We sell ready-made drive axes to one large packaging-machine builder, and they reopen our prices every January. The bought-in motor is the biggest item they squeeze, so I want our own: a 400 W AC servo motor with a keyed shaft, an absolute encoder and flying leads. Plan on 20,000 a year at a factory cost of 70 dollars or less. We have presses, winders, lathes, mills, grinders, moulding, welding and a board line. Around us are forges, extruders, sintering and heat-treatment shops, platers, painters and foundries for every kind of casting.

On the 220 V three-phase amplifier it has to give 1.27 N m at 3,000 rpm, 3.8 N m peak and 5,000 rpm at most, and creep smoothly. The shaft end carries 245 N across at its middle and 74 N along, either way, for 20,000 hours at 3,000 rpm. It bolts to the usual 60 mm square face: pilot 50 h7, 3 mm high; four M5 cap screws on a 70 mm circle, put in from the motor's side. The shaft is 12 h6 and ends 30 mm from the flange, with a DIN 6885 keyway 4 x 2.5, 24 long, and an M4 thread in the end. Often there's an oil-filled gearbox in front.

Behind the flange you have 155 mm, inside the 60 mm square, except on one side, where you may go 45 mm from the shaft's axis. Keep it under 1.6 kg. It needs IP54 (plugs aside) in 40 °C air, on a 250 x 250 x 6 mm aluminium plate. The encoder talks RS-485 on 5 V, 17 bits in one turn. Power ends in a four-way Universal MATE-N-LOK plug, the encoder in a six-way IEEE 1394 type. Leads are at least 150 mm and must take a 60 N pull. The axes are horizontal, so coasting at power-off is fine.

# The design

**What the numbers ask for**

1. **Two load cases.** Heat is set by 1.27 N m at 3,000 rpm, held for hours in 40 °C air. Strength is set by 245 N at the middle of the shaft end, 15 mm before the flange, together with 74 N along the shaft and 3.8 N m. Since the axes may coast, there is no brake, which saves length and cost.

**Getting the torque out of a 60 mm square**

2. **Twelve slots, ten poles, one coil a tooth.** Coils on single teeth have short ends. A one-piece stator would need a free lane in each slot for the winding needle. I split it into twelve teeth instead, wind each from outside and close them into a ring, so little more than film lies between neighbouring coils.

3. **Core 44 mm long, bore 30 mm, 48 turns a coil.** Four coils make a phase of 192 turns. With an estimated 0.98 T in the gap, torque per ampere is about 2.12 · 0.93 · 192 · 0.98 T · 0.030 m · 0.044 m = 0.49 N m/A, so rated torque takes 2.6 A. With 0.56 mm wire and turns of about 117 mm, a phase has 1.57 Ω. The copper loses 3 · 2.6² · 1.57 = 32 W cold, about 45 W hot. A 30 mm core would save length that the brief doesn't ask for, and lose about 52 W cold. At 5,000 rpm the motor generates 0.49/√3 · 524 = 148 V between lines, below the amplifier's 220 V.

4. **M400-50A stator sheet, 0.5 mm.** A 0.35 mm low-loss grade would roughly halve the iron loss, estimated at 11 W, but needs 126 sheets a tooth instead of 88. The cost aim decides for 0.5 mm. The rotor turns with the field and its flux is nearly steady, so DC01 serves there.

5. **Magnets in two rows, 3° apart.** Twelve slots and ten poles cog 60 times a turn, every 6°. Half a period between the rows cancels most of it. The second pack is the first turned over, so one die makes both. At 5,000 rpm a 3.1 g magnet pulls with 0.0031 · 0.013 · 524² = 11 N, and a glass-fibre wrap backs the bond.

**A frame that grips the stator and lets the heat out**

6. **Extruded barrel between die-cast ends.** A barrel cast in one piece would carry 0.9 mm of taper a side over 51.5 mm at 1° draft, and boring it out would open pores in a wall only 2.4 mm thick at the flutes. A 6063-T6 extrusion has no draft and brings its screw ports with it. Iron housings would add roughly 0.7 kg to about 0.4 kg of aluminium ones and break the 1.6 kg limit. The bare frame is 59.5 mm across, since a full 60 mm would leave the square by its paint and tolerances. The 0.25 mm a side holds 0.05 mm of paint, 0.15 mm for a width of ±0.3 mm and 0.05 mm off centre. The barrel's flats keep 2.75 mm of wall, and the stator's keyway and the hoods' seats are cut to match.

7. **Fluted corners.** The M5 heads go in from behind. Flutes of 7 mm radius clear an 8.5 mm head by about 1 mm.

8. **Shrink fit.** The stator is 54.09 mm in a 54 mm bore. At 180 °C the housing opens by 0.20 mm, leaving 0.11 mm of play. With everything at 110 °C, 0.03 mm of grip remains at nominal sizes; the tolerances must be set to keep some. A 2.5 mm pin keys the ring. One dowel at each end of the barrel can carry peak torque alone: 3.8/0.0303 = 125 N on 4.9 mm², or 26 MPa.

9. **Potting.** Filled epoxy bonds the front end turns to the front housing, so their heat has a short way to the flange.

**Shaft and bearings**

10. **6202 in front, 6001 behind.** Their centres are 73 mm apart and the load hangs 26.5 mm out, so the front bearing takes 245 · 99.5/73 = 334 N and the rear one 89 N. With 74 N along the shaft and 50 N of preload, the 6202 (7.65 kN) lasts about 32,000 h at 3,000 rpm. A 6002 would last about 14,000 h and miss the target. The cap clamps the front outer ring; the rear one floats on a wave washer.

11. **C45 shaft.** Bending is 245 · 26.5/331 = 20 MPa at the front bearing and 245 · 21/287 = 18 MPa in the circlip's groove. At the keyway's inner end 245 · 9/132 = 17 MPa meets 3,800/302 = 13 MPa of torsion at peak torque. Even trebled by the notches, these are low for C45.

12. **The rotor goes into the closed frame, from the front.** It is 29.2 mm across and passes a 31 mm bore, so the stator is potted and the frame closed before any magnet comes near.

**Reading the angle in an oily place**

13. **Magnet and chip, not a glass disc.** An optical disc needs clean assembly and a fine gap, and costs more. Here a 10 mm magnet turns 1.4 mm from a sensor on the axis. The plays of carrier, board, rear bearing, hub and magnet add up to 0.075 + 0.05 + 0.01 + 0.01 + 0.025 = 0.17 mm off centre; the sensor bears 0.3 mm. Its own place on the board must still be added. Sensor, regulator and RS-485 driver aren't in the model yet.

**Keeping oil and dust out, and the leads in**

14. **Seals.** An FKM lip seal faces the gearbox. O-rings of 1 mm cord close three seams and the cap. All frame screws lie outside them.

15. **Leads leave along the body.** A gland standing upright, with its bend, would pass 45 mm. Two low hoods turn the leads instead. In each, a rubber grommet seals and a crimped ferrule bears on a slotted rib, so a pull goes to the hood's screws and not to solder. The phase wires lie round the rear bearing hub, long enough to solder with the rear housing held aside. The encoder's cores have a loop, so the cover can lift before they are unplugged. The earth screw sits on a low boss, its head 3.0 mm from the connection board and 2.8 mm from the nearest soldered tail. A boss 1.9 mm higher would leave 1.1 mm to the board, and insulation there would lean on varnish. The rear housing comes nearer: its hub 1.4 mm from the board, its wall 1.8 mm from the solder. Clearance and creepage there must be worked out, and the gaps widened if they fall short.

**Making, at 20,000 a year**

- Front and rear housings, cover, cap: A380 die castings with draft and 0.5 mm of stock on turned faces.
- Barrel: sawn from the extrusion, faced, bored, reamed.
- Laminations: progressive dies that lock each pack with half-sheared pegs.
- Shaft: turned, milled, hardened under the seal, ground.
- Disc hub and brass balance rings: turned.
- Insulator caps (PBT-GF30), encoder carrier (PPS-GF40), hoods (PA6-GF30): moulded. Grommets: pressed in NBR.
- Slot liners: PET film, die-cut and creased. Boards: FR4.
- Bought: magnets, bearings, seals, screws, pins, ferrules, plugs.

**Assembly**

1. Fit caps and liners to each pack, wind it, and close twelve into a ring.
2. Press in the key pin, heat the barrel and slide the ring in.
3. Solder the connection board, fit the front housing, pot.
4. Fit the power lead, its hood and the earth to the rear housing; solder the phases, close, tighten four M3 x 70 screws.
5. Insert the balanced rotor; screw on the cap with its seal.
6. Fit hub, carrier and encoder board.
7. Pass the board plug through the cover, plug it in, close the cover, fit the second hood.
8. Calibrate and store the commutation zero.

For service, the encoder is reached by four cover screws. With the encoder board, carrier, hub and cap off, the rotor comes out forwards.

**Check against the brief**

- Torque and speed: calculated; to be tested. Peak torque takes 3.8/0.49 = 7.8 A, or about 8.7 A with the teeth saturated, which the amplifier must give.
- Smooth creeping: to be tested; the cogging left over has yet to be calculated.
- Shaft loads for 20,000 h: to be tested. The front bearing's fatigue life works out at about 32,000 h, but its grease and the lip seal must last as long at up to 95 °C.
- Mounting face, shaft end, plugs: met, with pilot 50 x 3 mm, four holes on 70 mm, 12 mm shaft ending 30 mm from the flange, keyway 4 x 2.5 x 24, M4, four-way and six-way plugs.
- Length under 155 mm: met, 138.8 mm over the cover screws' heads.
- 60 mm square: met. At its widest the painted frame is 59.5 + 0.3 + 0.1 = 59.9 mm across, which leaves 0.05 mm a side for centring.
- 45 mm from the axis: met, 40.3 mm over the power hood, loose leads aside.
- Mass under 1.6 kg: met, 1.43 kg.
- Leads of 150 mm: met, about 170 mm.
- 60 N pull, IP54, the encoder's 17 bits and RS-485 link: to be tested.
- 40 °C air: to be tested. The frame is estimated at 85 to 95 °C. The heat run must be made with the guard on that the next line calls for.
- Safe to touch: missed. A frame that hot burns a hand at a touch, and the motor's own room has no space for a guard. Before release one that lets air through must be agreed with the machine builder wherever the motor can be reached. Its place, its openings and how much hotter the motor runs behind it have to be worked out.
- 70 dollars: not costed; quotes must be added up before release. The 0.5 mm sheet, castings, extrusion and magnetic encoder serve it.

Weak spots:

- NBR is good to 100 °C, which leaves 5 K at the worst estimate, and less behind a guard.
- The PET liners limit the winding's hot spot to 130 °C, which the heat run must measure; the 45 W already assume copper at about 125 °C. Past these limits, the grommets must change to FKM and the liners to a class F film.

The model has no guard.

design.py (build123d, millimetres) builds the pieces and their assembly, and ends with product, the parts list, where each made piece names the folder of its shop programs. Part 1 of 2:

FILE: design.py
"""AC servo motor, 60 mm flange, 400 W: 12 slots, 10 poles, absolute encoder, flying leads."""

import functools
import math

from build123d import *


# Round pieces are built along Z, from the flange face (Z = 0) to the rear, with Y up.
# Hoods, leads and plugs are built with Z up and X to the rear.

# ---- Frame: a square with fluted corners
FRAME = 59.5  # painted and at its widest, it stays inside the 60 mm square
LAND = 37.5
FLUTE_R = 7
BEVEL = 1.3
FLANGE_T = 6
FLANGE_R = 2.5
FRONT_PARTING = 15.5
FRONT_END = 22.5
STATOR_END = 74
REAR_PARTING = 83
REAR_END = 92.5
LENGTH = 138
HALF = FRAME / 2
SWING = 43  # a radius that clears the flange's corners
DRAFT = 1
CORE_DRAFT = 2
COVER_DRAFT = 0.6
FLANGE_DRAFT = 0.8
PARTING_STEP = 0.1  # the seam that the dies leave round both end housings
STOCK = 0.5  # on cast faces that are machined
LEAD_IN = 0.5
EDGE = 0.3
MOUTH = 0.2

# ---- Standard 60 mm servo mounting face: pilot 50 h7, four M5 on a 70 circle, shaft 12 h6, keyway DIN 6885 4 x 2.5
PILOT_D = 50
PILOT_H = 3
RECESS_D = 46
MOUNT_R = 35
MOUNT_ANGLES = (45, 135, 225, 315)
MOUNT_HOLE = 5.5
MOUNT_SINK = 6.3
SHAFT_D = 12
SHAFT_TIP = -30
SHAFT_STEP = -2.5
KEY_W = 4
KEY_DEEP = 2.5
KEY_L = 24
KEY_ANGLE = 178
TIP_THREAD = 4
TIP_THREAD_L = 8

# ---- Screws and pins of the frame
TIE_R = 30
TIE_ANGLES = (60, 150, 240, 330)
TIE_SINK = 5
TIE_RELIEF = 12
TIE_SEAT = 86
HEAD_HOLE = 5.9
SPARE_ANGLES = (30, 120, 210)
COVER_R = 29.3
COVER_ANGLES = (29, 119, 209, 299)
COVER_SEAT = 135.8
COVER_THREAD_L = 8
DOWEL_R = 30.3  # midway between the stator's seat and the outside
DOWEL_ANGLE = 300
DOWEL_D = 2.5
DOWEL_L = 8
DOWEL_HOLE_L = 5
DOWEL_TIGHT = DOWEL_D - 0.02
DOWEL_FREE = DOWEL_D + 0.05
CLEAR = {2: 2.4, 2.5: 2.9, 3: 3.4}
PITCH = {2: 0.4, 2.5: 0.45, 3: 0.5, 4: 0.7}

# ---- Spigots with O-rings at the three seams and the bearing cap, squeezed by a fifth
SPIGOT_D = 53
SPIGOT_L = 3
SPIGOT_PLAY = 0.04
SPIGOT_WALL = 1.7
CORD = 1
GROOVE_AT = 0.7
GROOVE_W = 1.4
GROOVE_DEEP = 0.8

# ---- Bearings (bore, outside, width, inner ring's outside) and their seats
FRONT_BEARING = (15, 35, 11, 21.4)
REAR_BEARING = (12, 28, 8, 17.1)
FRONT_BEARING_Z = 6
FRONT_SHOULDER = FRONT_BEARING_Z + FRONT_BEARING[2]
FRONT_HUB_END = 18.5
FRONT_HUB_R = 20
FRONT_WALL = 4.8
FRONT_RIB_END = 10.5
ROTOR_WAY = 31  # the finished rotor goes in through this bore
REAR_BEARING_Z = 80.5
REAR_FLOAT = 0.02
REAR_HUB_Z = 80
REAR_HUB_R = 16.8
REAR_WALL = 90
REAR_SHAFT_HOLE = 11
RIB_W = 6
REAR_RIBS = (15, 135, 225, 315)
REAR_RIB_Z = 85.5
JOURNAL_FIT = 0.005  # the middle of k5, +0.001 to +0.009; the bearings have C3 clearance
CLIP_GROOVE_D = 14.3
CLIP_GROOVE_W = 1.1
CLIP_T = 1
WAVE_T = 0.3
WAVE_RIMS = (21, 27)
WAVE_PRELOAD = 0.2  # it is pressed by 1 mm in all, at 50 N/mm

# ---- Bearing cap and lip seal
CAP_D = 45.6
CAP_T = 2.5
CAP_FLOOR = CAP_T + 0.2  # the rim stays clear of it, so the spigot clamps even the narrowest bearing
CAP_BOSS_D = 36.5
CAP_BOSS_H = 2
CAP_RING_D = 30
CAP_RING_STEP = 0.2
CAP_HOLE = 15.6
CAP_SCREW_R = 20.6
CAP_ANGLES = (30, 150, 270)
CAP_THREAD_L = 5
SEAL_D = 30
SEAL_W = 5
SEAL_Z = -0.6
SEAL_FIT = 0.2
SEAL_LIP_D = 14.5

# ---- Stator
SLOTS = 12
STATOR_D = 54
SHRINK_FIT = 0.09  # the housing goes on at 180 C with 0.11 of play, and is still 0.03 tight at 110 C
BORE_D = 30
CORE_Z = 26
CORE_L = 44
CORE_END = CORE_Z + CORE_L
SHEET = 0.5
SHEETS = round(CORE_L / SHEET)
DIMPLE_D = 1.2  # half-sheared pegs, by which the die locks each sheet into the next
DIMPLE_H = SHEET / 2
DIMPLE_FIT = 0.01
TOOTH_DIMPLES = ((17.5, 0), (21.2, 0))
TOOTH_W = 4
YOKE_X = 23.5
SHOE_X = 16.15
SHOE_TIP_X = 15.4
SHOE_W = 6.2
SLOT_R = 0.5
LOCK_AT = 25.6
LOCK_R = 0.6
LOCK_OUT = 0.3  # the rib's middle stands off its edge, so that it hooks into its groove
CLOCK_ANGLE = 270
CLOCK_Z = CORE_END - 4
CLOCK_D = 2.5
CLOCK_L = 4
CLOCK_TIGHT = 2.48
CLOCK_PLAY = 0.1
PEG_X = 23.8
PEG_D = 1.2
PEG_FIT = 0.1
PEG_L = 2
FILM = 0.2
FOOT_H = 2.4
LINER_LAP = 2.3  # on the foot of each insulator cap: 2.5 of creepage from the wire to the core
LINER_L = CORE_L + 2 * LINER_LAP
LINER_LIP = 1.8
FLAP_X = 15.7
FLAP_GAP = 0.05  # from each flap to the middle of the slot
SADDLE_H = 3.2
SADDLE_R = 0.7
CHEEK_T = 1.2
CHEEK_H = 7
CHEEK_R = 24.5
WIRE_D = 0.56
ENAMEL_D = 0.63  # the most that grade 2 wire has
COIL_LAYERS = (11, 10, 11, 8, 6, 2)  # nested; the turns cross at the front end
COIL_X = SHOE_X + FILM
COIL_BUILD = ENAMEL_D * (1 + (len(COIL_LAYERS) - 1) * math.sin(math.radians(60)))
COIL_TAILS = ((22.6, -2.3), (22.6, 2.3))  # start and finish
POTTING_R = 24.7
SEGMENT_ANGLES = [180 + 360 // SLOTS * k for k in range(SLOTS)]

# ---- Connection board and earth
BOARD_T = 1.6
STAR_Z = CORE_END + CHEEK_H
STAR_D = 49
STAR_BORE = 31
TAIL_HOLE = 1.1  # wide, so that all 24 tails enter at once
PHASE_HOLE = 1.2
PHASE_R = 22.7
PHASE_ANGLES = [SEGMENT_ANGLES[2 * k] - 12 * (-1) ** k for k in range(3)]  # each beside the tail that it feeds
PHASE_LANES = (22.7, 20.9, 19.1)  # radii at which the wires lie round the bearing hub
PHASE_Z = 84
EARTH_R = 21
EARTH_ANGLE = REAR_RIBS[0]
EARTH_BOSS_Z = 84.9  # low, so that the screw's head stands 3 mm from the connection board
EARTH_Z = EARTH_BOSS_Z + 0.3
EARTH_SPOT = 7
EARTH_THREAD_L = 5
LOCK_WASHER_T = 0.4
LUG_T = 0.8
LUG_L = 10
LUG_TURN = 120
LUG_BARREL = 3.2

# ---- Rotor
POLES = 10
SKEW = 3  # half a period of the cogging
ROTOR_D = 23
SEAT_D = 17
SEAT_FIT = 0.03  # the middle of r6, in a bore that is broached to H7
COLLAR_D = 20
MAGNET_T = 2.9
MAGNET_EDGE = 2.4
POLE_RIB_W = 0.9
POLE_RIB_H = 0.5
WRAP_D = 29.2
ROTOR_DIMPLES = 5
TAB_W = 3
TAB_DEEP = 1.2
TAB_WAY_Z = CORE_Z - 2
RING_D = 28
RING_BORE = 16.99
RING_T = 3
COLLAR_END = CORE_Z - RING_T
SEAT_END = CORE_END + RING_T + 1
NECK_D = 14
TAIL_D = 10
STUB_D = 8
STUB_PLAY = 0.02
STUB_Z = 95
SHAFT_END = 103
FLAT_Z = 97.5
FLAT_DEEP = 0.5
CENTRE_D = 3

# ---- Encoder
COVER_WALL = 2.5
COVER_BOSS_H = 4
CARRIER_SEAT = 47
CARRIER_PLAY = 0.15  # with the play of pegs and hub, the sensor lies within 0.2 of the magnet's middle; it bears 0.3
CARRIER_T = 2
GATE_FLAT = 0.8
CARRIER_SCREW_R = 20.7
CARRIER_ANGLES = (REAR_RIBS[1], REAR_RIBS[3])
CARRIER_PEG_ANGLE = REAR_RIBS[2]
CARRIER_PEG_D = 2.5
SHIELD_R = 16.6
SHIELD_WALL = 1.7
POST_R = 20
POST_D = 5.2
POST_ANGLES = (90, 210, 330)
BOARD_PEG_R = 18.5
BOARD_PEG_D = 2
BOARD_PEG_PLAY = 0.1
BOARD_PEG_ANGLES = (20, 175)  # the board fits one way only
HUB_Z = 96
HUB_D = 17
HUB_END = 108
HUB_VENT = 3.4
HUB_SCREW_Z = 100
DISC_Z = 106
DISC_D = 10
DISC_T = 2.5
DISC_GLUE = 0.05
SENSOR_GAP = 1.4
SENSOR_H = 1.1
ENCODER_Z = DISC_Z + DISC_T + SENSOR_GAP + SENSOR_H
ENCODER_D = 46
SOCKET_Y = 11.5
SOCKET_PITCH = 1.25
SOCKET_FLOOR = 1.3
BOARD_PLUG_H = 5.7
LOOP_Y = -14
LOOP_R = 4

# ---- Nameplate, hoods and leads
LABEL = (36, 26, 0.2)
LABEL_R = 1.5
LABEL_X = 48
HOOD_WALL = 1.5
LEDGE_H = 5
LEDGE_R = 2.8
POWER_X = 83
POWER_SEAT = 29.25
POWER_HOOD = (-8, 9, 22, 11)  # front, rear, width, height
POWER_BEVEL = (5.5, 3.5)
POWER_BACK = 5.7
POWER_SCREWS = ((6, -8), (6, 8))
SIGNAL_X = 128.5
SIGNAL_SEAT = 28.95
SIGNAL_HOOD = (-8.5, 8.5, 17, 11)
SIGNAL_SCREWS = ((5.7, -5.7), (5.7, 5.7))
SIGNAL_TURN = -40
SIGNAL_FACE = 6.8
SEAT_MARGIN = 1
SEAT_R = 3
HOOD_THREAD_L = 6
POWER_HOLE = (2.8, 6.8)  # behind the hood's origin, and across
SIGNAL_HOLE = (0, 8.5)  # the board plug passes it
BUSH_WALL = 0.9
BUSH_L = 5
WIRE_HOLE_L = 5.5
EXIT_H = 5.7
GROMMET_W = 8
NOZZLE_L = 4.5
NOZZLE_D = 7.6
SLEEVE_D = 8.5
PHASE_WIRE = 1.6
SIGNAL_CABLE = 4.7
SIGNAL_WIRE = 0.9
DOOR_FLARE = 0.15
GROMMET_FIT = 0.2  # a side, in the wire hole and all round in the hood
PAD_T = 1.6
THROAT_D = 4.8  # the four wires close up in it
WIRE_PITCH = 2.2
BUNDLE_PITCH = 1.55
FORK_T = 1.2
FORK_W = 10.4
FORK_SLOT = 4.9
ANCHOR_D = 6.8
ANCHOR_L = 3.5
ANCHOR_AT = HOOD_WALL + FORK_T  # behind the hood's face
WIRE_CRIMP = 3.2
JACKET_CRIMP = 4
FERRULE_CRIMP = 0.4
POWER_GROMMET = (-POWER_HOOD[0], NOZZLE_L, 1.3, 2)  # to the hood's face, nozzle, bore, bores in each row
SIGNAL_GROMMET = (SIGNAL_FACE, 1.5, 4, 1)
PLUG_PITCH = 6.35
PLUG_ENTRY = 5
TIE_W = 3.6
TIE_SPAN = 12
TIE_TILT = 11
SLEEVE_WAY = ((60, 6, 71), (55, 15, 76), (54, 27, 78), (60, 42, 77), (74, 49, 75.5), (89, 45.5, 74), (103, 39, 73), (115.5, 30.5, 72.5), (127, 21, 71.5), (138.5, 12, 69))
SLEEVE_GAP = 8  # bare wires between sleeve and plug
SIGNAL_WAY = ((110.5, 17, 70.5), (100.5, 29.5, 73), (87.5, 37, 71.5), (74.5, 42.5, 66), (68.5, 46.5, 52), (75.5, 47, 39), (90.5, 44, 36.5), (103, 38, 50.5), (106.5, 30, 65.5), (113, 22, 73.5))

MOTOR = Plane((0, 0, HALF), x_dir=(0, 1, 0), z_dir=(1, 0, 0)).location
POWER_OUTLET = Pos(POWER_X, 0, HALF + POWER_SEAT)
SIGNAL_OUTLET = Pos(SIGNAL_X, 0, HALF + SIGNAL_SEAT)
SIGNAL_EXIT = SIGNAL_OUTLET * Rot(Z=SIGNAL_TURN)
POWER_PLUG = Pos(156, -4, 63.5) * Rot(Z=-44) * Rot(Y=13) * Rot(X=24)
SIGNAL_PLUG = Pos(116.5, 17.5, 79) * Rot(Z=-49) * Rot(Y=-25) * Rot(X=70)

# ---- Turned contours, as (radius, Z), each from its open end inward
PILOT_CONTOUR = [(PILOT_D / 2 - EDGE, -PILOT_H), (PILOT_D / 2, EDGE - PILOT_H), (PILOT_D / 2, 0)]
FRONT_BORE = [(RECESS_D / 2 + EDGE, -PILOT_H), (RECESS_D / 2, EDGE - PILOT_H), (RECESS_D / 2, CAP_FLOOR),
              (FRONT_BEARING[1] / 2 + EDGE, CAP_FLOOR), (FRONT_BEARING[1] / 2, CAP_FLOOR + LEAD_IN), (FRONT_BEARING[1] / 2, FRONT_SHOULDER),
              (ROTOR_WAY / 2, FRONT_SHOULDER), (ROTOR_WAY / 2, FRONT_HUB_END + 1)]
STATOR_BORE = [(STATOR_D / 2 + EDGE, STATOR_END), (STATOR_D / 2, STATOR_END - 2 * EDGE), (STATOR_D / 2, CORE_Z), (SPIGOT_D / 2, CORE_Z),
               (SPIGOT_D / 2, FRONT_END + 2 * EDGE), (SPIGOT_D / 2 + EDGE, FRONT_END)]
REAR_SEAT_R = (REAR_BEARING[1] + REAR_FLOAT) / 2
REAR_BORE = [(REAR_SEAT_R + EDGE, REAR_HUB_Z), (REAR_SEAT_R, REAR_HUB_Z + LEAD_IN), (REAR_SEAT_R, REAR_WALL),
             (REAR_SHAFT_HOLE / 2, REAR_WALL), (REAR_SHAFT_HOLE / 2, REAR_END + 1)]
CARRIER_BORE = [(CARRIER_SEAT / 2 + EDGE, REAR_END + SPIGOT_L), (CARRIER_SEAT / 2, REAR_END + SPIGOT_L - LEAD_IN), (CARRIER_SEAT / 2, REAR_END)]
COVER_BORE = [(SPIGOT_D / 2 + EDGE, REAR_END), (SPIGOT_D / 2, REAR_END + 2 * EDGE), (SPIGOT_D / 2, REAR_END + SPIGOT_L + LEAD_IN)]
CAP_SPIGOT_R = (FRONT_BEARING[1] - SPIGOT_PLAY) / 2
CAP_CONTOUR = [(CAP_SPIGOT_R - EDGE, FRONT_BEARING_Z), (CAP_SPIGOT_R, FRONT_BEARING_Z - EDGE), (CAP_SPIGOT_R, CAP_T)]
CAP_BORE = [(SEAL_D / 2 + EDGE, FRONT_BEARING_Z), (SEAL_D / 2, FRONT_BEARING_Z - 1), (SEAL_D / 2, SEAL_Z), (CAP_HOLE / 2, SEAL_Z), (CAP_HOLE / 2, -CAP_BOSS_H - STOCK)]
HUB_SEAT_R = (DISC_D + DISC_GLUE) / 2
HUB_OUTSIDE = [(HUB_D / 2 - EDGE, HUB_Z), (HUB_D / 2, HUB_Z + EDGE), (HUB_D / 2, HUB_END - EDGE), (HUB_D / 2 - EDGE, HUB_END)]
HUB_SEAT = [(HUB_SEAT_R + EDGE, HUB_END), (HUB_SEAT_R, HUB_END - EDGE), (HUB_SEAT_R, DISC_Z), (HUB_VENT / 2, DISC_Z)]
HUB_BORE = [(STUB_D / 2 + EDGE, HUB_Z), (STUB_D / 2, HUB_Z + EDGE), (STUB_D / 2, SHAFT_END), (HUB_VENT / 2, SHAFT_END)]
# The shaft's steps from each end to its collar: diameter, from, to, ground or not
SHAFT_FRONT = [(SHAFT_D, SHAFT_TIP, SHAFT_STEP, True), (FRONT_BEARING[0] + JOURNAL_FIT, SHAFT_STEP, FRONT_SHOULDER, True),
               (COLLAR_D, FRONT_SHOULDER, COLLAR_END, False)]
REAR_JOURNAL_END = REAR_BEARING_Z + REAR_BEARING[2] + LEAD_IN
SHAFT_REAR = [(STUB_D - STUB_PLAY, SHAFT_END, STUB_Z, True), (TAIL_D, STUB_Z, REAR_JOURNAL_END, False),
              (REAR_BEARING[0] + JOURNAL_FIT, REAR_JOURNAL_END, REAR_BEARING_Z, True), (NECK_D, REAR_BEARING_Z, SEAT_END, False),
              (SEAT_D + SEAT_FIT, SEAT_END, COLLAR_END, True)]


# ======== Sketches and features that several pieces share

def polar(radius, angle):
    return radius * math.cos(math.radians(angle)), radius * math.sin(math.radians(angle))


def lean(depth, angle=DRAFT):
    return depth * math.tan(math.radians(angle))


def on_face(z, way, radius, angles):
    """Places on a face square to the axis, which looks to the rear (way 1) or to the front (way -1)."""
    return [Plane((*polar(radius, a), z), z_dir=(0, 0, way)).location for a in angles]


def on_seat(height, z, spots):
    """Places on a hood's seat; spots are measured from the hood's origin."""
    return [Plane((across, height, z + along), z_dir=(0, 1, 0)).location for along, across in spots]


def profile(points, plane=Plane.XZ):
    """A closed sketch through the points; a third number rounds that corner."""
    with BuildSketch(plane) as sketch:
        with BuildLine():
            Polyline(*[p[:2] for p in points], close=True)
        make_face()
        for x, y, radius in (p for p in points if len(p) == 3):
            fillet(sketch.vertices().sort_by_distance((x, y, 0))[0], radius)
    return sketch.sketch


def bored(contour):
    """The room inside a turned contour."""
    return profile([(0, contour[0][1]), *contour, (0, contour[-1][1])])


def turned(contour):
    """All that lies outside a turned contour and beyond its end face."""
    tip, root = contour[0][1], contour[-1][1]
    past = tip + math.copysign(2 * STOCK, tip - root)
    return profile([(0, tip), *contour, (SWING, root), (SWING, past), (0, past)])


def ring(inner_d, outer_d, z0, z1):
    return profile([(inner_d / 2, z0), (outer_d / 2, z0), (outer_d / 2, z1), (inner_d / 2, z1)])


def spigot_contour(d, face, way):
    radius, tip = (d - SPIGOT_PLAY) / 2, face + way * SPIGOT_L
    return [(radius - EDGE, tip), (radius, tip - way * EDGE), (radius, face)]


def spigot_groove(d, face, way):
    return ring(d - 2 * GROOVE_DEEP, d, face + way * GROOVE_AT, face + way * (GROOVE_AT + GROOVE_W))


def cast_boss(d, face, way, length=SPIGOT_L):
    """A spigot or pilot as cast, with its stock and draft."""
    root, foot = d / 2 + STOCK + lean(length, CORE_DRAFT), face + way * STOCK
    return bored([(d / 2 + STOCK, foot + way * length), (root, foot, 0.6), (root + 1, foot), (root + 1, face)])


def core_pin(d, depth):
    with BuildPart() as pin:
        revolve(bored([(d / 2, 0), (d / 2 - lean(depth, CORE_DRAFT), -depth, 0.8)]), Axis.Z)
    return pin.part


def flutes(z):
    with BuildSketch(Plane.XY.offset(z)) as sketch:
        with GridLocations(LAND + HALF, LAND + HALF, 2, 2):
            RectangleRounded(HALF, HALF, FLUTE_R)
    return sketch.sketch


def frame_outline(z, inset=0.0):
    with BuildSketch(Plane.XY.offset(z)) as sketch:
        Rectangle(FRAME, FRAME)
        add(flutes(0), mode=Mode.SUBTRACT)
        chamfer([v for v in sketch.vertices() if max(abs(v.X), abs(v.Y)) > HALF - EDGE], BEVEL)
        if inset:
            offset(amount=-inset, kind=Kind.INTERSECTION)
    return sketch.sketch


def drilled(d, depth, mouth=0.0):
    """A blind hole down from Z = 0, with a carbide drill's point and a chamfered mouth."""
    top = [(d / 2 + mouth, 0), (d / 2, -mouth)] if mouth else [(d / 2, 0)]
    with BuildPart() as hole:
        revolve(profile([(0, 0), *top, (d / 2, -depth), (0, -depth - lean(d / 2, 20))]), Axis.Z)
    return hole.part


def tap_drill_depth(d, length):
    return length + 2 * PITCH[d]


def tapped(d, length, mouth=MOUTH):
    with BuildPart() as hole:
        add(drilled(d - PITCH[d], tap_drill_depth(d, length)))
        revolve(bored([(d / 2 + mouth, 0), (d / 2, -mouth), (d / 2, -length)]), Axis.Z)
    return hole.part


def dowel_hole(d):
    with BuildPart() as hole:
        add(drilled(DOWEL_D - 0.2, DOWEL_HOLE_L + 1))
        revolve(bored([(d / 2 + EDGE, 0), (d / 2, -EDGE), (d / 2, -DOWEL_HOLE_L)]), Axis.Z)
    return hole.part


def hood_seat(height, z, hood, ahead):
    """The flat that is milled under a hood; it runs out at the rear."""
    front, rear, width, _ = hood
    with BuildSketch(Plane((0, height, z + front - ahead), x_dir=(0, 0, 1), z_dir=(0, 1, 0))) as sketch:
        RectangleRounded(rear - front + ahead + 2 * SEAT_R, width + 2 * SEAT_MARGIN, SEAT_R, align=(Align.MIN, Align.CENTER))
    return sketch.sketch


def power_seat():
    return hood_seat(POWER_SEAT, POWER_X, POWER_HOOD, 2 * SEAT_R)


def signal_seat():
    return hood_seat(SIGNAL_SEAT, SIGNAL_X, SIGNAL_HOOD, SEAT_MARGIN)


def pockets(z, inner_r, outer_r, ribs):
    """The room between a bearing hub and the outer wall, parted by ribs."""
    with BuildSketch(Plane.XY.offset(z)) as sketch:
        Circle(outer_r)
        Circle(inner_r, mode=Mode.SUBTRACT)
        with Locations(*[Rot(Z=a) for a in ribs]):
            Rectangle(HALF, RIB_W, align=(Align.MIN, Align.CENTER), mode=Mode.SUBTRACT)
        fillet([v for e in sketch.edges().filter_by(GeomType.LINE) for v in e.vertices()], 1.5)
    return sketch.sketch


# ======== Housings

def front_block():
    """The front housing's outside, from the die parting to the flange face."""
    with BuildPart() as block:
        with BuildSketch(Plane.XY.offset(FRONT_PARTING)):
            RectangleRounded(FRAME - 2 * PARTING_STEP, FRAME - 2 * PARTING_STEP, FLANGE_R)
        extrude(amount=-FRONT_PARTING - STOCK, taper=FLANGE_DRAFT)
    return block.part


def front_core():
    """The cored recess and bearing seat, and the leads of the flange's holes."""
    recess, seat, way = RECESS_D / 2 - STOCK, FRONT_BEARING[1] / 2 - STOCK, ROTOR_WAY / 2 - STOCK
    with BuildPart() as core:
        revolve(bored([(recess + 0.1, -PILOT_H - STOCK), (recess - 0.1, CAP_FLOOR - STOCK, 0.8), (seat + 0.2, CAP_FLOOR - STOCK), (seat - 0.2, FRONT_SHOULDER - STOCK, 0.8),
                       (way + 0.1, FRONT_SHOULDER - STOCK), (way, FRONT_HUB_END)]), Axis.Z)
        with Locations(*on_face(-STOCK, -1, MOUNT_R, MOUNT_ANGLES)):
            Cone(MOUNT_HOLE / 2 - STOCK, MOUNT_HOLE / 2 - EDGE, FLANGE_T + STOCK, align=(Align.CENTER, Align.CENTER, Align.MAX))
        with Locations(*on_face(-STOCK, -1, TIE_R, TIE_ANGLES)):
            add(core_pin(CLEAR[3] - STOCK, 8.5))
    return core.part


@functools.cache
def front_casting():
    room_r = SPIGOT_D / 2 - SPIGOT_WALL
    mouth = FRONT_END + SPIGOT_L + STOCK
    floor_r, hub_r = room_r - lean(mouth - FRONT_RIB_END, 1.5), FRONT_HUB_R + lean(FRONT_HUB_END - FRONT_RIB_END, CORE_DRAFT)
    with BuildPart() as casting:
        add(front_block())
        extrude(flutes(FRONT_PARTING), FLANGE_T - FRONT_PARTING, taper=DRAFT, mode=Mode.SUBTRACT)
        extrude(frame_outline(FRONT_PARTING), FRONT_END + STOCK - FRONT_PARTING, taper=DRAFT)
        revolve(cast_boss(PILOT_D, 0, -1, PILOT_H), Axis.Z)
        revolve(cast_boss(SPIGOT_D, FRONT_END, 1), Axis.Z)
        add(front_core(), mode=Mode.SUBTRACT)
        # Room for the winding's end, and pockets round the bearing hub
        revolve(bored([(room_r, mouth), (floor_r, FRONT_RIB_END), (hub_r, FRONT_RIB_END), (FRONT_HUB_R, FRONT_HUB_END)]), Axis.Z, mode=Mode.SUBTRACT)
        extrude(pockets(FRONT_RIB_END, hub_r + 0.1, floor_r - 0.1, CAP_ANGLES), FRONT_WALL - FRONT_RIB_END, taper=CORE_DRAFT, mode=Mode.SUBTRACT)
        floors = casting.faces().filter_by(Axis.Z).filter_by_position(Axis.Z, FRONT_WALL - 0.1, FRONT_WALL + 0.1)
        fillet([e for f in floors for e in f.edges()], 0.8)
        with Locations(*on_face(FRONT_END + STOCK, 1, TIE_R, SPARE_ANGLES)):
            add(core_pin(4.5, 15), mode=Mode.SUBTRACT)
    return casting.part


def make_front_housing():
    with BuildPart() as housing:
        add(front_casting())
        for cut in (turned(PILOT_CONTOUR), bored(FRONT_BORE), turned(spigot_contour(SPIGOT_D, FRONT_END, 1)), spigot_groove(SPIGOT_D, FRONT_END, 1)):
            revolve(cut, Axis.Z, mode=Mode.SUBTRACT)
        mount = drilled(MOUNT_HOLE, FLANGE_T + 1, (MOUNT_SINK - MOUNT_HOLE) / 2)
        relief = drilled(CLEAR[3], TIE_RELIEF, (TIE_SINK - CLEAR[3]) / 2)
        thread = drilled(3, FRONT_END - TIE_RELIEF + 1, MOUTH)
        for hole, places in ((mount, on_face(0, -1, MOUNT_R, MOUNT_ANGLES)),
                             (relief, on_face(0, -1, TIE_R, TIE_ANGLES)),
                             (thread, on_face(FRONT_END, 1, TIE_R, TIE_ANGLES)),
                             (tapped(2, CAP_THREAD_L), on_face(CAP_FLOOR, -1, CAP_SCREW_R, CAP_ANGLES)),
                             (dowel_hole(DOWEL_TIGHT), on_face(FRONT_END, 1, DOWEL_R, [DOWEL_ANGLE]))):
            with Locations(*places):
                add(hole, mode=Mode.SUBTRACT)
    return housing.part


def extrusion_section():
    """The stator housing as it is extruded, with seven screw ports; the place of an eighth is left solid for the dowels."""
    outline = frame_outline(0)
    with BuildSketch(Plane.XY.offset(FRONT_END)) as sketch:
        add(outline)
        fillet([v for v in sketch.vertices() if max(abs(v.X), abs(v.Y)) > HALF - 2 * BEVEL], 0.5)
        Circle(SPIGOT_D / 2 - STOCK, mode=Mode.SUBTRACT)
        with Locations(*[polar(TIE_R, a) for a in TIE_ANGLES + SPARE_ANGLES]):
            Circle(CLEAR[3] / 2, mode=Mode.SUBTRACT)
    return sketch.sketch


def radial(radius, angle, z):
    """A place that looks away from the axis."""
    return Plane((*polar(radius, angle), z), z_dir=(*polar(1, angle), 0)).location


def clock_place():
    return radial(HALF, CLOCK_ANGLE, CLOCK_Z)


def make_stator_housing():
    pin_hole = dowel_hole(DOWEL_FREE)
    with BuildPart() as housing:
        extrude(extrusion_section(), STATOR_END - FRONT_END)
        revolve(bored(STATOR_BORE), Axis.Z, mode=Mode.SUBTRACT)
        with Locations(*on_face(FRONT_END, -1, DOWEL_R, [DOWEL_ANGLE]), *on_face(STATOR_END, 1, DOWEL_R, [DOWEL_ANGLE])):
            add(pin_hole, mode=Mode.SUBTRACT)
        # A pin in the underside keys the stator
        with Locations(clock_place()):
            add(drilled(CLOCK_TIGHT, CLOCK_L, MOUTH), mode=Mode.SUBTRACT)
    return housing.part


def rear_outside():
    with BuildPart() as outside:
        extrude(frame_outline(REAR_PARTING, PARTING_STEP), STATOR_END - STOCK - REAR_PARTING, taper=DRAFT)
        extrude(frame_outline(REAR_PARTING), REAR_END + STOCK - REAR_PARTING, taper=DRAFT)
        revolve(cast_boss(STATOR_D, STATOR_END, -1), Axis.Z)
        revolve(cast_boss(SPIGOT_D, REAR_END, 1), Axis.Z)
    return outside.part


def rear_room():
    """The wiring room round the rear bearing hub, with its ribs and the bosses of the hood's screws"""
    room_r = STATOR_D / 2 - SPIGOT_WALL
    mouth = STATOR_END - SPIGOT_L - STOCK
    seat, hole = REAR_SEAT_R - STOCK, REAR_SHAFT_HOLE / 2 - STOCK
    with BuildPart() as room:
        revolve(bored([(room_r, mouth), (room_r - lean(REAR_WALL - mouth, CORE_DRAFT), REAR_WALL, 1), (REAR_HUB_R + lean(REAR_WALL - REAR_HUB_Z, CORE_DRAFT), REAR_WALL, 1),
                       (REAR_HUB_R, REAR_HUB_Z, 0.8), (seat + 0.2, REAR_HUB_Z), (seat - 0.2, REAR_WALL - STOCK, 0.8), (hole + 0.1, REAR_WALL - STOCK),
                       (hole - 0.1, REAR_END + STOCK)]), Axis.Z)
        for angle in REAR_RIBS:
            with BuildSketch(Plane.XY.offset(REAR_WALL)):
                with Locations(Rot(Z=angle) * Pos(REAR_HUB_R - 1.5, 0)):
                    Rectangle(12, RIB_W + 0.5, align=(Align.MIN, Align.CENTER))
            extrude(amount=(EARTH_BOSS_Z if angle == EARTH_ANGLE else REAR_RIB_Z) - REAR_WALL, taper=CORE_DRAFT, mode=Mode.SUBTRACT)
        with BuildSketch(Plane.XY.offset(REAR_WALL)):
            with Locations(*[(across, HALF - 7) for _, across in POWER_SCREWS]):
                RectangleRounded(RIB_W, 20, 2)
        extrude(amount=-3.5, taper=CORE_DRAFT, mode=Mode.SUBTRACT)
    return room.part


def carrier_recess():
    seat = CARRIER_SEAT / 2 - STOCK
    with BuildPart() as recess:
        revolve(bored([(seat + 0.1, REAR_END + SPIGOT_L + STOCK), (seat - 0.1, REAR_END + STOCK, 0.8)]), Axis.Z)
    return recess.part


@functools.cache
def rear_casting():
    with BuildPart() as casting:
        add(rear_outside())
        add(rear_room(), mode=Mode.SUBTRACT)
        add(carrier_recess(), mode=Mode.SUBTRACT)
    return casting.part


def make_rear_housing():
    with BuildPart() as housing:
        add(rear_casting())
        for spigot in ((STATOR_D, STATOR_END, -1), (SPIGOT_D, REAR_END, 1)):
            revolve(turned(spigot_contour(*spigot)), Axis.Z, mode=Mode.SUBTRACT)
            revolve(spigot_groove(*spigot), Axis.Z, mode=Mode.SUBTRACT)
        revolve(bored(REAR_BORE), Axis.Z, mode=Mode.SUBTRACT)
        revolve(bored(CARRIER_BORE), Axis.Z, mode=Mode.SUBTRACT)
        extrude(power_seat(), 1, mode=Mode.SUBTRACT)
        with Locations(*on_face(REAR_END, 1, TIE_R, TIE_ANGLES)):
            CounterBoreHole(CLEAR[3] / 2, HEAD_HOLE / 2, REAR_END - TIE_SEAT)
        with Locations((*polar(EARTH_R, EARTH_ANGLE), EARTH_Z)):
            Cylinder(EARTH_SPOT / 2, 1, align=(Align.CENTER, Align.CENTER, Align.MAX), mode=Mode.SUBTRACT)
        for hole, places in ((tapped(3, COVER_THREAD_L), on_face(REAR_END, 1, COVER_R, COVER_ANGLES)),
                             (tapped(2, CAP_THREAD_L), on_face(REAR_END, 1, CARRIER_SCREW_R, CARRIER_ANGLES)),
                             (drilled(CARRIER_PEG_D, PEG_L + 1, EDGE), on_face(REAR_END, 1, CARRIER_SCREW_R, [CARRIER_PEG_ANGLE])),
                             (tapped(3, EARTH_THREAD_L), on_face(EARTH_Z, -1, EARTH_R, [EARTH_ANGLE])),
                             (dowel_hole(DOWEL_TIGHT), on_face(STATOR_END, -1, DOWEL_R, [DOWEL_ANGLE])),
                             (tapped(2.5, HOOD_THREAD_L), on_seat(POWER_SEAT, POWER_X, POWER_SCREWS)),
                             (drilled(POWER_HOLE[1], WIRE_HOLE_L, MOUTH), on_seat(POWER_SEAT, POWER_X, [(POWER_HOLE[0], 0)]))):
            with Locations(*places):
                add(hole, mode=Mode.SUBTRACT)
    return housing.part


def cover_outside():
    with BuildPart() as outside:
        extrude(frame_outline(REAR_END - STOCK), LENGTH - REAR_END + STOCK, taper=COVER_DRAFT)
        chamfer(outside.faces().sort_by(Axis.Z)[-1].edges(), EDGE)  # small, for the rim beside the screws' heads is thin
    return outside.part


def cover_room():
    mouth_r, floor = SPIGOT_D / 2 - STOCK, LENGTH - COVER_WALL
    with BuildPart() as room:
        revolve(bored([(mouth_r, REAR_END - STOCK), (mouth_r - lean(floor - REAR_END, 1.3), floor, 1.5)]), Axis.Z)
        # Bosses keep the holes of the hood's screws blind
        with BuildSketch(Plane.XY.offset(floor)):
            with Locations(*[(across, SIGNAL_SEAT) for _, across in SIGNAL_SCREWS]):
                RectangleRounded(RIB_W, 2 * (HOOD_THREAD_L + 3), 2)
        extrude(amount=-COVER_BOSS_H, taper=CORE_DRAFT, mode=Mode.SUBTRACT)
    return room.part


@functools.cache
def cover_casting():
    with BuildPart() as casting:
        add(cover_outside())
        add(cover_room(), mode=Mode.SUBTRACT)
    return casting.part


def make_encoder_cover():
    with BuildPart() as cover:
        add(cover_casting())
        split(bisect_by=Plane.XY.offset(REAR_END))
        revolve(bored(COVER_BORE), Axis.Z, mode=Mode.SUBTRACT)
        extrude(signal_seat(), 1, mode=Mode.SUBTRACT)
        with Locations(*on_face(LENGTH, 1, COVER_R, COVER_ANGLES)):
            CounterBoreHole(CLEAR[3] / 2, HEAD_HOLE / 2, LENGTH - COVER_SEAT)
        for hole, places in ((tapped(2.5, HOOD_THREAD_L), on_seat(SIGNAL_SEAT, SIGNAL_X, SIGNAL_SCREWS)),
                             (drilled(SIGNAL_HOLE[1], WIRE_HOLE_L, MOUTH), on_seat(SIGNAL_SEAT, SIGNAL_X, [(SIGNAL_HOLE[0], 0)]))):
            with Locations(*places):
                add(hole, mode=Mode.SUBTRACT)
    return cover.part


@functools.cache
def cap_casting():
    hole, seal, end = CAP_HOLE / 2 - STOCK, SEAL_D / 2 - STOCK, FRONT_BEARING_Z + STOCK
    face = CAP_RING_STEP - CAP_BOSS_H
    with BuildPart() as casting:
        revolve(profile([(hole - 0.1, face), (CAP_RING_D / 2, face), (CAP_RING_D / 2 + CAP_RING_STEP, -CAP_BOSS_H), (CAP_BOSS_D / 2 - 0.2, -CAP_BOSS_H, 0.8), (CAP_BOSS_D / 2, 0),
                         (CAP_D / 2 - 0.1, 0), (CAP_D / 2, CAP_T + STOCK), (CAP_SPIGOT_R + STOCK + 0.1, CAP_T + STOCK, 0.6), (CAP_SPIGOT_R + STOCK, end),
                         (seal + 0.1, end), (seal - 0.2, SEAL_Z + STOCK, 0.8), (hole, SEAL_Z + STOCK)]), Axis.Z)
    return casting.part


def make_bearing_cap():
    with BuildPart() as cap:
        add(cap_casting())
        revolve(turned(CAP_CONTOUR), Axis.Z, mode=Mode.SUBTRACT)
        revolve(spigot_groove(FRONT_BEARING[1], CAP_T, 1), Axis.Z, mode=Mode.SUBTRACT)
        revolve(bored(CAP_BORE), Axis.Z, mode=Mode.SUBTRACT)
        with Locations(*on_face(0, -1, CAP_SCREW_R, CAP_ANGLES)):
            Hole(CLEAR[2] / 2)
    return cap.part


# ======== Rotor

def shaft_contour(steps, grinding=0.0):
    """The steps as (radius, Z), each with a chamfer at its start; grinding is the stock on the ground ones."""
    points = []
    for d, start, end, ground in steps:
        radius, lead = (d / 2 + grinding, LEAD_IN + grinding) if ground else (d / 2, 0.2)
        points += [(radius - lead, start), (radius, start + math.copysign(lead, end - start)), (radius, end)]
    return points


def make_shaft():
    tip_hole = tapped(TIP_THREAD, TIP_THREAD_L)
    with BuildPart() as shaft:
        revolve(bored(shaft_contour(SHAFT_FRONT) + shaft_contour(SHAFT_REAR)[::-1]), Axis.Z)
        revolve(ring(CLIP_GROOVE_D, COLLAR_D, FRONT_BEARING_Z - CLIP_GROOVE_W, FRONT_BEARING_Z), Axis.Z, mode=Mode.SUBTRACT)
        with BuildSketch(Plane.YZ.offset(SHAFT_D / 2 - KEY_DEEP)):
            with Locations((0, SHAFT_TIP)):
                SlotOverall(2 * KEY_L, KEY_W, rotation=90)
        extrude(amount=KEY_DEEP, mode=Mode.SUBTRACT)
        # Keyway for the tabs of the rotor laminations
        with BuildSketch(Plane.YZ.offset(SEAT_D / 2 - TAB_DEEP)):
            with Locations((0, SEAT_END)):
                SlotOverall(2 * (SEAT_END - TAB_WAY_Z), TAB_W, rotation=90)
        extrude(amount=2 * TAB_DEEP, mode=Mode.SUBTRACT)
        with Locations(*on_face(SHAFT_TIP, -1, 0, [0])):
            add(tip_hole, mode=Mode.SUBTRACT)
        # A flat for the set screw of the hub, and a centre hole
        with Locations((STUB_D / 2 - FLAT_DEEP, 0, FLAT_Z)):
            Box(STUB_D, STUB_D, STUB_D, align=(Align.MIN, Align.CENTER, Align.MIN), mode=Mode.SUBTRACT)
        revolve(profile([(0, SHAFT_END), (CENTRE_D / 2, SHAFT_END), (0, SHAFT_END - CENTRE_D / 2)]), Axis.Z, mode=Mode.SUBTRACT)
    return shaft.part


def lamination(section, dimples, last):
    """A sheet of a pack: its pegs enter the pits of the next. In the last sheet they are punched through, which parts the packs in the die."""
    with BuildPart() as sheet:
        extrude(section, SHEET, dir=(0, 0, 1))
        with Locations(*dimples):
            Cylinder(DIMPLE_D / 2, 2 * (SHEET if last else DIMPLE_H), mode=Mode.SUBTRACT)
            if not last:
                with Locations((0, 0, SHEET)):
                    Cylinder((DIMPLE_D + DIMPLE_FIT) / 2, DIMPLE_H, align=(Align.CENTER, Align.CENTER, Align.MIN))
    return sheet.part


def rotor_section():
    """The tab stands half the skew off a pole, so the second pack is the first one turned over."""
    with BuildSketch() as sketch:
        Circle(ROTOR_D / 2)
        with PolarLocations(ROTOR_D / 2, POLES, SKEW / 2 + 180 / POLES):
            RectangleRounded(2 * POLE_RIB_H, POLE_RIB_W, 0.25)
        Circle(SEAT_D / 2, mode=Mode.SUBTRACT)
        with Locations((SEAT_D / 2, 0)):
            RectangleRounded(2 * (TAB_DEEP - 0.2), TAB_W - 0.1, 0.3)
    return sketch.sketch


def rotor_dimples():
    return [polar((SEAT_D + ROTOR_D) / 4, SKEW / 2 + 360 / ROTOR_DIMPLES * k) for k in range(ROTOR_DIMPLES)]


def make_rotor_lamination():
    return lamination(rotor_section(), rotor_dimples(), last=False)


def make_rotor_end_lamination():
    return lamination(rotor_section(), rotor_dimples(), last=True)


def magnet_section():
    """A crowned segment that lies between two ribs of the core."""
    inner, edge = ROTOR_D / 2, ROTOR_D / 2 + MAGNET_EDGE
    span = 180 / POLES - math.degrees(math.asin((POLE_RIB_W + 0.1) / ROTOR_D))
    with BuildSketch() as sketch:
        with BuildLine():
            ThreePointArc(polar(inner, span), (inner, 0), polar(inner, -span))
            Line(polar(inner, -span), polar(edge, -span))
            ThreePointArc(polar(edge, -span), (inner + MAGNET_T, 0), polar(edge, span))
            Line(polar(edge, span), polar(inner, span))
        make_face()
    return sketch.sketch


def make_magnet():
    with BuildPart() as magnet:
        extrude(magnet_section(), CORE_L / 2, dir=(0, 0, 1))
    return magnet.part


def make_rotor_wrap():
    magnet = magnet_section()
    with BuildPart() as wrap:
        with BuildSketch():
            Circle(WRAP_D / 2)
            Circle(WRAP_D / 2 - 0.5, mode=Mode.SUBTRACT)
            with PolarLocations(0, POLES):
                add(magnet, mode=Mode.SUBTRACT)
        extrude(amount=CORE_L / 2)
    return wrap.part


def make_balance_ring():
    with BuildPart() as balance:
        revolve(ring(RING_BORE, RING_D, 0, RING_T), Axis.Z)
        chamfer(balance.edges().filter_by(GeomType.CIRCLE), EDGE)
    return balance.part


# ======== Stator

def segment_section():
    """One tooth with its share of the yoke: a rib on one edge, a groove in the other, and a keyway in its back."""
    half, tooth, shoe = 180 / SLOTS, TOOTH_W / 2, SHOE_W / 2
    side = [(BORE_D / 2 - 2, shoe), (SHOE_TIP_X, shoe, 0.3), (SHOE_X, tooth, SLOT_R), (YOKE_X, tooth, SLOT_R), (YOKE_X, lean(YOKE_X, half)), polar(HALF, half)]
    tee = profile([(x, -y, *r) for x, y, *r in side] + side[::-1], Plane.XY)
    with BuildSketch() as sketch:
        add(tee)
        Circle((STATOR_D + SHRINK_FIT) / 2, mode=Mode.INTERSECT)
        Circle(BORE_D / 2, mode=Mode.SUBTRACT)
        with Locations(Rot(Z=half) * Pos(LOCK_AT, LOCK_OUT)):
            Circle(LOCK_R)
        with Locations(Rot(Z=-half) * Pos(LOCK_AT, LOCK_OUT)):
            Circle(LOCK_R + 0.02, mode=Mode.SUBTRACT)
        with Locations((HALF, 0)):
            RectangleRounded(2 * (CLOCK_L + CLOCK_PLAY), CLOCK_D + CLOCK_PLAY, 0.25, mode=Mode.SUBTRACT)
        with Locations((PEG_X, 0)):
            Circle(PEG_D / 2, mode=Mode.SUBTRACT)
    return sketch.sketch


def make_stator_lamination():
    return lamination(segment_section(), TOOTH_DIMPLES, last=False)


def make_stator_end_lamination():
    return lamination(segment_section(), TOOTH_DIMPLES, last=True)


def make_insulator_cap():
    """A saddle for the wire between two cheeks, on a foot that the liners lap. The corners of its hexagon peg crush in the pack's hole."""
    back = YOKE_X - FILM
    side = [(COIL_X - CHEEK_T, TOOTH_W / 2), (YOKE_X, TOOTH_W / 2, SLOT_R), (YOKE_X, 3.2), (HALF, 3.2)]
    foot = profile([(x, -y, *r) for x, y, *r in side] + side[::-1], Plane.XY)
    with BuildPart() as cap:
        with BuildSketch():
            add(foot)
            Circle(CHEEK_R, mode=Mode.INTERSECT)
        extrude(amount=FOOT_H)
        with Locations((COIL_X - 0.5, 0, FOOT_H)):
            Box(back - COIL_X + 1, TOOTH_W + 2 * FILM, SADDLE_H - FOOT_H, align=(Align.MIN, Align.CENTER, Align.MIN))
        fillet(cap.edges().filter_by(Axis.X).group_by(Axis.Z)[-1], SADDLE_R)
        with BuildSketch(Plane.XY.offset(FOOT_H)):
            with Locations((COIL_X, 0)):
                Rectangle(CHEEK_T, 7.6, align=(Align.MAX, Align.CENTER))
        extrude(amount=CHEEK_H - FOOT_H - 1, taper=0.6)
        with BuildSketch(Plane.XY.offset(FOOT_H)):
            with Locations((back, 0)):
                Rectangle(5, 8.4, align=(Align.MIN, Align.CENTER))
            Circle(CHEEK_R, mode=Mode.INTERSECT)
        extrude(amount=CHEEK_H - FOOT_H, taper=0.6)
        with Locations((back, 0, CHEEK_H)):
            Box(5, 2.4, 2, mode=Mode.SUBTRACT)  # the wire comes in here
        with BuildSketch():
            with Locations((PEG_X, 0)):
                RegularPolygon((PEG_D + PEG_FIT) / 2, 6)
        extrude(amount=-PEG_L)
        chamfer(cap.edges().group_by(Axis.Z)[0], 0.2)
    return cap.part


def slot_side(x, inset):
    """How far from the tooth's middle a line runs that lies so far inside the slot's middle."""
    return lean(x, 180 / SLOTS) - inset / math.cos(math.pi / SLOTS)


def liner_corners():
    """The liner's outer face: lip on the shoe, along tooth and yoke, and the flap down the middle of the slot."""
    root, tip = Vector(SHOE_X, TOOTH_W / 2), Vector(SHOE_TIP_X, SHOE_W / 2)
    return [root + (tip - root).normalized() * LINER_LIP, root, Vector(YOKE_X, TOOTH_W / 2), *(Vector(x, slot_side(x, FLAP_GAP)) for x in (YOKE_X, FLAP_X))]


def make_slot_liner():
    """Film round one side of a coil. Its flap is folded down after winding, so two films lie between neighbouring coils."""
    with BuildPart() as liner:
        with BuildSketch():
            with BuildLine():
                FilletPolyline(*liner_corners(), radius=SLOT_R)
                offset(amount=FILM, side=Side.LEFT)
            make_face()
        extrude(amount=LINER_L / 2, both=True)
    return liner.part


def coil_turn(x, build):
    """The outline of the turns that lie so far out from the insulated tooth."""
    with BuildSketch(Plane.YZ.offset(x)) as sketch:
        RectangleRounded(TOOTH_W + 2 * (FILM + build), CORE_L + 2 * (SADDLE_H + build), SADDLE_R + build)
    return sketch.sketch

def coil_outside():
    """The layers step out along the flap until all six lie on one another."""
    first = slot_side(COIL_X, FLAP_GAP + FILM) - TOOTH_W / 2 - FILM
    full = COIL_X + (COIL_BUILD - first) / lean(1, 180 / SLOTS)
    with BuildPart() as outside:
        loft([coil_turn(COIL_X, first), coil_turn(full, COIL_BUILD)], ruled=True)
        extrude(coil_turn(full, COIL_BUILD), YOKE_X - FILM - full)
        with BuildSketch(Plane.XY.offset(CORE_L / 2 + SADDLE_H)):
            with Locations(*COIL_TAILS):
                Circle(WIRE_D / 2)
        extrude(amount=CHEEK_H - SADDLE_H + BOARD_T + 0.8)
    return outside.part


def make_coil():
    """The turns are drawn as one block, and the tails with the solder that fills the board's holes"""
    with BuildPart() as coil:
        add(coil_outside())
        with BuildSketch(Plane.XY.offset(CORE_L / 2 + CHEEK_H)):
            with Locations(*COIL_TAILS):
                Circle(TAIL_HOLE / 2 - 0.05)
        extrude(amount=BOARD_T)
        extrude(coil_turn(COIL_X, 0), YOKE_X - COIL_X, mode=Mode.SUBTRACT)
        chamfer(coil.faces().sort_by(Axis.X)[-1].inner_wires()[0].edges(), SLOT_R - FILM)
    return coil.part


def make_potting():
    """Epoxy, cast under vacuum on a mandrel: it fills the front housing, which takes the heat of the end turns, and rises to the connection board.
    What lies between the turns isn't drawn"""
    cap, coil, middle = make_insulator_cap(), coil_outside(), CORE_Z + CORE_L / 2
    bore, wall, tip = BORE_D / 2 + 0.1, SPIGOT_D / 2 - 1, FRONT_END + SPIGOT_L
    with BuildPart() as potting:
        revolve(profile([(bore, FRONT_HUB_END), (FRONT_HUB_R - 1, FRONT_HUB_END), (FRONT_HUB_R - 1, FRONT_WALL - 1), (wall, FRONT_WALL - 1), (wall, tip),
                         (POTTING_R, tip), (POTTING_R, STAR_Z), (bore, STAR_Z)]), Axis.Z)
        add(front_casting(), mode=Mode.SUBTRACT)
        with BuildSketch(Plane.XY.offset(middle)):
            Circle(HALF)
            Circle(YOKE_X - 1, mode=Mode.SUBTRACT)
        extrude(amount=CORE_L / 2, both=True, mode=Mode.SUBTRACT)
        with BuildSketch(Plane.XY.offset(middle)):
            RegularPolygon(YOKE_X, SLOTS, major_radius=False, rotation=180 / SLOTS)
            with Locations(*[Rot(Z=a + 180 / SLOTS) for a in SEGMENT_ANGLES]):
                Rectangle(BORE_D / 2 + 1, 0.6, align=(Align.MIN, Align.CENTER), mode=Mode.SUBTRACT)  # the slot's mouth
        extrude(amount=LINER_L / 2, both=True, mode=Mode.SUBTRACT)
        with Locations(*[Pos(Z=middle) * Rot(Z=a) for a in SEGMENT_ANGLES]):
            add(coil, mode=Mode.SUBTRACT)
            with Locations(Pos(Z=CORE_L / 2), Rot(X=180) * Pos(Z=CORE_L / 2)):
                add(cap, mode=Mode.SUBTRACT)
    return potting.solids().sort_by(SortBy.VOLUME)[-1]


def make_connection_board():
    with BuildPart() as board:
        with BuildSketch():
            Circle(STAR_D / 2)
            Circle(STAR_BORE / 2, mode=Mode.SUBTRACT)
            with Locations(*[Rot(Z=a) * Pos(*tail) for a in SEGMENT_ANGLES for tail in COIL_TAILS]):
                Circle(TAIL_HOLE / 2, mode=Mode.SUBTRACT)
            with Locations(*[polar(PHASE_R, a) for a in PHASE_ANGLES]):
                Circle(PHASE_HOLE / 2, mode=Mode.SUBTRACT)
        extrude(amount=BOARD_T)
    return board.part


# ======== Encoder

def make_encoder_carrier():
    """A base that centres in the rear housing, a wall that keeps swarf from the magnet, and three posts and two pegs for the board."""
    floor, top = REAR_END + CARRIER_T, ENCODER_Z - 0.5
    bore, outer, peg = HUB_D / 2 + 1, (CARRIER_SEAT - CARRIER_PLAY) / 2, (CARRIER_PEG_D - CARRIER_PLAY) / 2
    slope = lean(top - floor)
    with BuildPart() as carrier:
        revolve(profile([(bore, REAR_END), (outer - LEAD_IN, REAR_END), (outer, REAR_END + LEAD_IN), (outer, floor), (SHIELD_R + SHIELD_WALL, floor, 0.4),
                         (SHIELD_R + SHIELD_WALL - slope, top), (SHIELD_R + slope, top), (SHIELD_R, floor, 0.4), (bore, floor)]), Axis.Z)
        # A flat on the rim keeps the stub of the gate clear of the seat
        split(bisect_by=Plane.XZ.offset(outer - GATE_FLAT), keep=Keep.BOTTOM)
        with BuildSketch(Plane.XY.offset(floor)):
            with Locations(*[polar(POST_R, a) for a in POST_ANGLES]):
                Circle(POST_D / 2)
        extrude(amount=ENCODER_Z - floor, taper=0.6)
        with BuildSketch(Plane.XY.offset(floor)):
            with Locations(*[polar(BOARD_PEG_R, a) for a in BOARD_PEG_ANGLES]):
                Circle(BOARD_PEG_D / 2 + 0.5)
        extrude(amount=top - floor, taper=DRAFT)
        with Locations(*on_face(top, 1, BOARD_PEG_R, BOARD_PEG_ANGLES)):
            Cylinder(BOARD_PEG_D / 2, BOARD_T + 1, align=(Align.CENTER, Align.CENTER, Align.MIN))
        chamfer(carrier.edges().group_by(Axis.Z)[-1], EDGE)
        with Locations(*on_face(ENCODER_Z, 1, POST_R, POST_ANGLES)):
            Cone(0.83, 0.9, 7.2, align=(Align.CENTER, Align.CENTER, Align.MAX), mode=Mode.SUBTRACT)
        with Locations(*on_face(REAR_END, -1, POST_R, POST_ANGLES)):
            Cone(1, 1.3, 9.5, align=(Align.CENTER, Align.CENTER, Align.MAX), mode=Mode.SUBTRACT)
        with Locations(*on_face(floor, 1, CARRIER_SCREW_R, CARRIER_ANGLES)):
            Hole(CLEAR[2] / 2)
        with Locations(*on_face(REAR_END, -1, CARRIER_SCREW_R, [CARRIER_PEG_ANGLE])):
            Cone(peg, peg - 0.15, PEG_L, align=(Align.CENTER, Align.CENTER, Align.MIN))
    return carrier.part


def hub_screw_place():
    return radial(HUB_D / 2, 0, HUB_SCREW_Z)


def make_disc_hub():
    """It bottoms on the shaft's end, is clocked by a set screw on the shaft's flat, and holds the disc magnet clear of the steel."""
    with BuildPart() as hub:
        revolve(profile([*HUB_BORE[::-1], *HUB_OUTSIDE, *HUB_SEAT]), Axis.Z)
        with Locations(hub_screw_place()):
            add(drilled(3, HUB_D / 2 - 2, MOUTH), mode=Mode.SUBTRACT)
    return hub.part


def make_disc_magnet():
    with BuildPart() as disc:
        Cylinder(DISC_D / 2, DISC_T, align=(Align.CENTER, Align.CENTER, Align.MIN))
    return disc.part


def make_encoder_board():
    with BuildPart() as board:
        with BuildSketch():
            Circle(ENCODER_D / 2)
            with Locations(*[polar(POST_R, a) for a in POST_ANGLES]):
                Circle(CLEAR[2] / 2, mode=Mode.SUBTRACT)
            with Locations(*[polar(BOARD_PEG_R, a) for a in BOARD_PEG_ANGLES]):
                Circle((BOARD_PEG_D + BOARD_PEG_PLAY) / 2, mode=Mode.SUBTRACT)
        extrude(amount=BOARD_T)
    return board.part


def make_board_socket():
    """JST GH, five ways, top entry."""
    with BuildPart() as socket:
        Box(9.5, 4.25, 4.2, align=(Align.CENTER, Align.CENTER, Align.MIN))
        with BuildSketch(Plane.XY.offset(SOCKET_FLOOR)):
            Rectangle(7.5, 2.8)
            with Locations((0, 1.8)):
                Rectangle(3, 1)
        extrude(amount=4, mode=Mode.SUBTRACT)
    return socket.part


def make_board_plug():
    with BuildPart() as plug:
        with BuildSketch():
            Rectangle(7.5, 2.84)
            with Locations((0, 1.9)):
                Rectangle(2.8, 1.2)  # key and latch
        extrude(amount=BOARD_PLUG_H)
        with BuildSketch(Plane.XY.offset(BOARD_PLUG_H)):
            with GridLocations(SOCKET_PITCH, 1, 5, 1):
                Rectangle(1, 1.4)
        extrude(amount=-2, mode=Mode.SUBTRACT)
    return plug.part


# ======== Outlets and leads

def ledges(screws, radius, z):
    """The corners of a hood that are cut down for its screws."""
    with BuildSketch(Plane.XY.offset(z)) as sketch:
        with Locations(*[(x + 5, y + math.copysign(5, y)) for x, y in screws]):
            RectangleRounded(10 + 2 * radius, 10 + 2 * radius, radius)
    return sketch.sketch


def arch(x, width):
    """An opening round the lead that is open below, with draft."""
    radius = width / 2
    with BuildSketch(Plane.YZ.offset(x)) as sketch:
        with BuildLine():
            Polyline((-radius, EXIT_H), (-radius - DOOR_FLARE, 0), (radius + DOOR_FLARE, 0), (radius, EXIT_H))
            ThreePointArc((radius, EXIT_H), (0, EXIT_H + radius), (-radius, EXIT_H))
        make_face()
    return sketch.sketch


def doorway(face):
    """The hood's wall is tight on the grommet here."""
    with BuildPart() as door:
        extrude(arch(HOOD_WALL + GROMMET_FIT - face, GROMMET_W - 2 * GROMMET_FIT), 2 * HOOD_WALL, dir=(-1, 0, 0))
    return door.part


def fork(face, height):
    """A slotted rib behind the doorway. The ferrule on the lead bears on it, and so the hood's screws take a pull"""
    with BuildPart() as rib:
        with BuildSketch(Plane.XY.offset(PAD_T)):
            with Locations((ANCHOR_AT - face - lean(height, 0.6), 0)):
                Rectangle(FORK_T + HOOD_WALL / 2, FORK_W, align=(Align.MAX, Align.CENTER))
        extrude(amount=height - HOOD_WALL / 2 - PAD_T, taper=-0.6)
        extrude(arch(-face, FORK_SLOT), 2 * ANCHOR_AT, dir=(1, 0, 0), mode=Mode.SUBTRACT)
    return rib.part


def power_hood_body(wall=0.0):
    """The power hood's outside, or with a wall the room in it."""
    front, rear, width, height = POWER_HOOD
    with BuildPart() as body:
        with BuildSketch():
            with Locations(((front + rear) / 2, 0)):
                RectangleRounded(rear - front - 2 * wall, width - 2 * wall, 0.8)
        extrude(amount=height - wall, taper=DRAFT)
        side, top = width / 2 - POWER_BEVEL[0] - wall / 3, height - wall
        for way in (-1, 1):
            wedge = [(way * side, top), (way * (side + 2 * POWER_BEVEL[0]), top), (way * (side + 2 * POWER_BEVEL[0]), top - 2 * POWER_BEVEL[1])]
            extrude(profile(wedge, Plane.YZ), width, both=True, mode=Mode.SUBTRACT)
        back, foot = POWER_BACK - wall, LEDGE_H - wall
        extrude(profile([(back, foot), (back - 0.2, top - 2), (back - 2.2, top), (2 * rear, top), (2 * rear, foot)]), width, both=True, mode=Mode.SUBTRACT)
        extrude(ledges(POWER_SCREWS, LEDGE_R + wall * 0.8, height), -height if wall else LEDGE_H - height, taper=DRAFT, mode=Mode.SUBTRACT)
    return body.part


def make_power_hood():
    with BuildPart() as hood:
        add(power_hood_body())
        add(power_hood_body(HOOD_WALL), mode=Mode.SUBTRACT)
        add(fork(-POWER_HOOD[0], POWER_HOOD[3]) & power_hood_body())
        add(doorway(-POWER_HOOD[0]), mode=Mode.SUBTRACT)
        with Locations(*POWER_SCREWS):
            Hole(CLEAR[2.5] / 2)
    return hood.part


def encoder_hood_body(wall=0.0):
    """The encoder hood's outside, or with a wall the room in it. The lead leaves by its slanted face."""
    front, rear, width, height = SIGNAL_HOOD
    with BuildPart() as body:
        with BuildSketch() as plan:
            Rectangle(rear - front - 2 * wall, width - 2 * wall)
            with Locations(Rot(Z=SIGNAL_TURN) * Pos(wall - SIGNAL_FACE, 0)):
                Rectangle(width, 2 * width, align=(Align.MAX, Align.CENTER), mode=Mode.SUBTRACT)
            fillet(plan.vertices(), 1)
        extrude(amount=height - wall, taper=DRAFT)
        if not wall:
            fillet(body.faces().sort_by(Axis.Z)[-1].edges(), 0.6)
        extrude(ledges(SIGNAL_SCREWS, LEDGE_R + wall * 0.8, height), -height if wall else LEDGE_H - height, taper=DRAFT, mode=Mode.SUBTRACT)
    return body.part
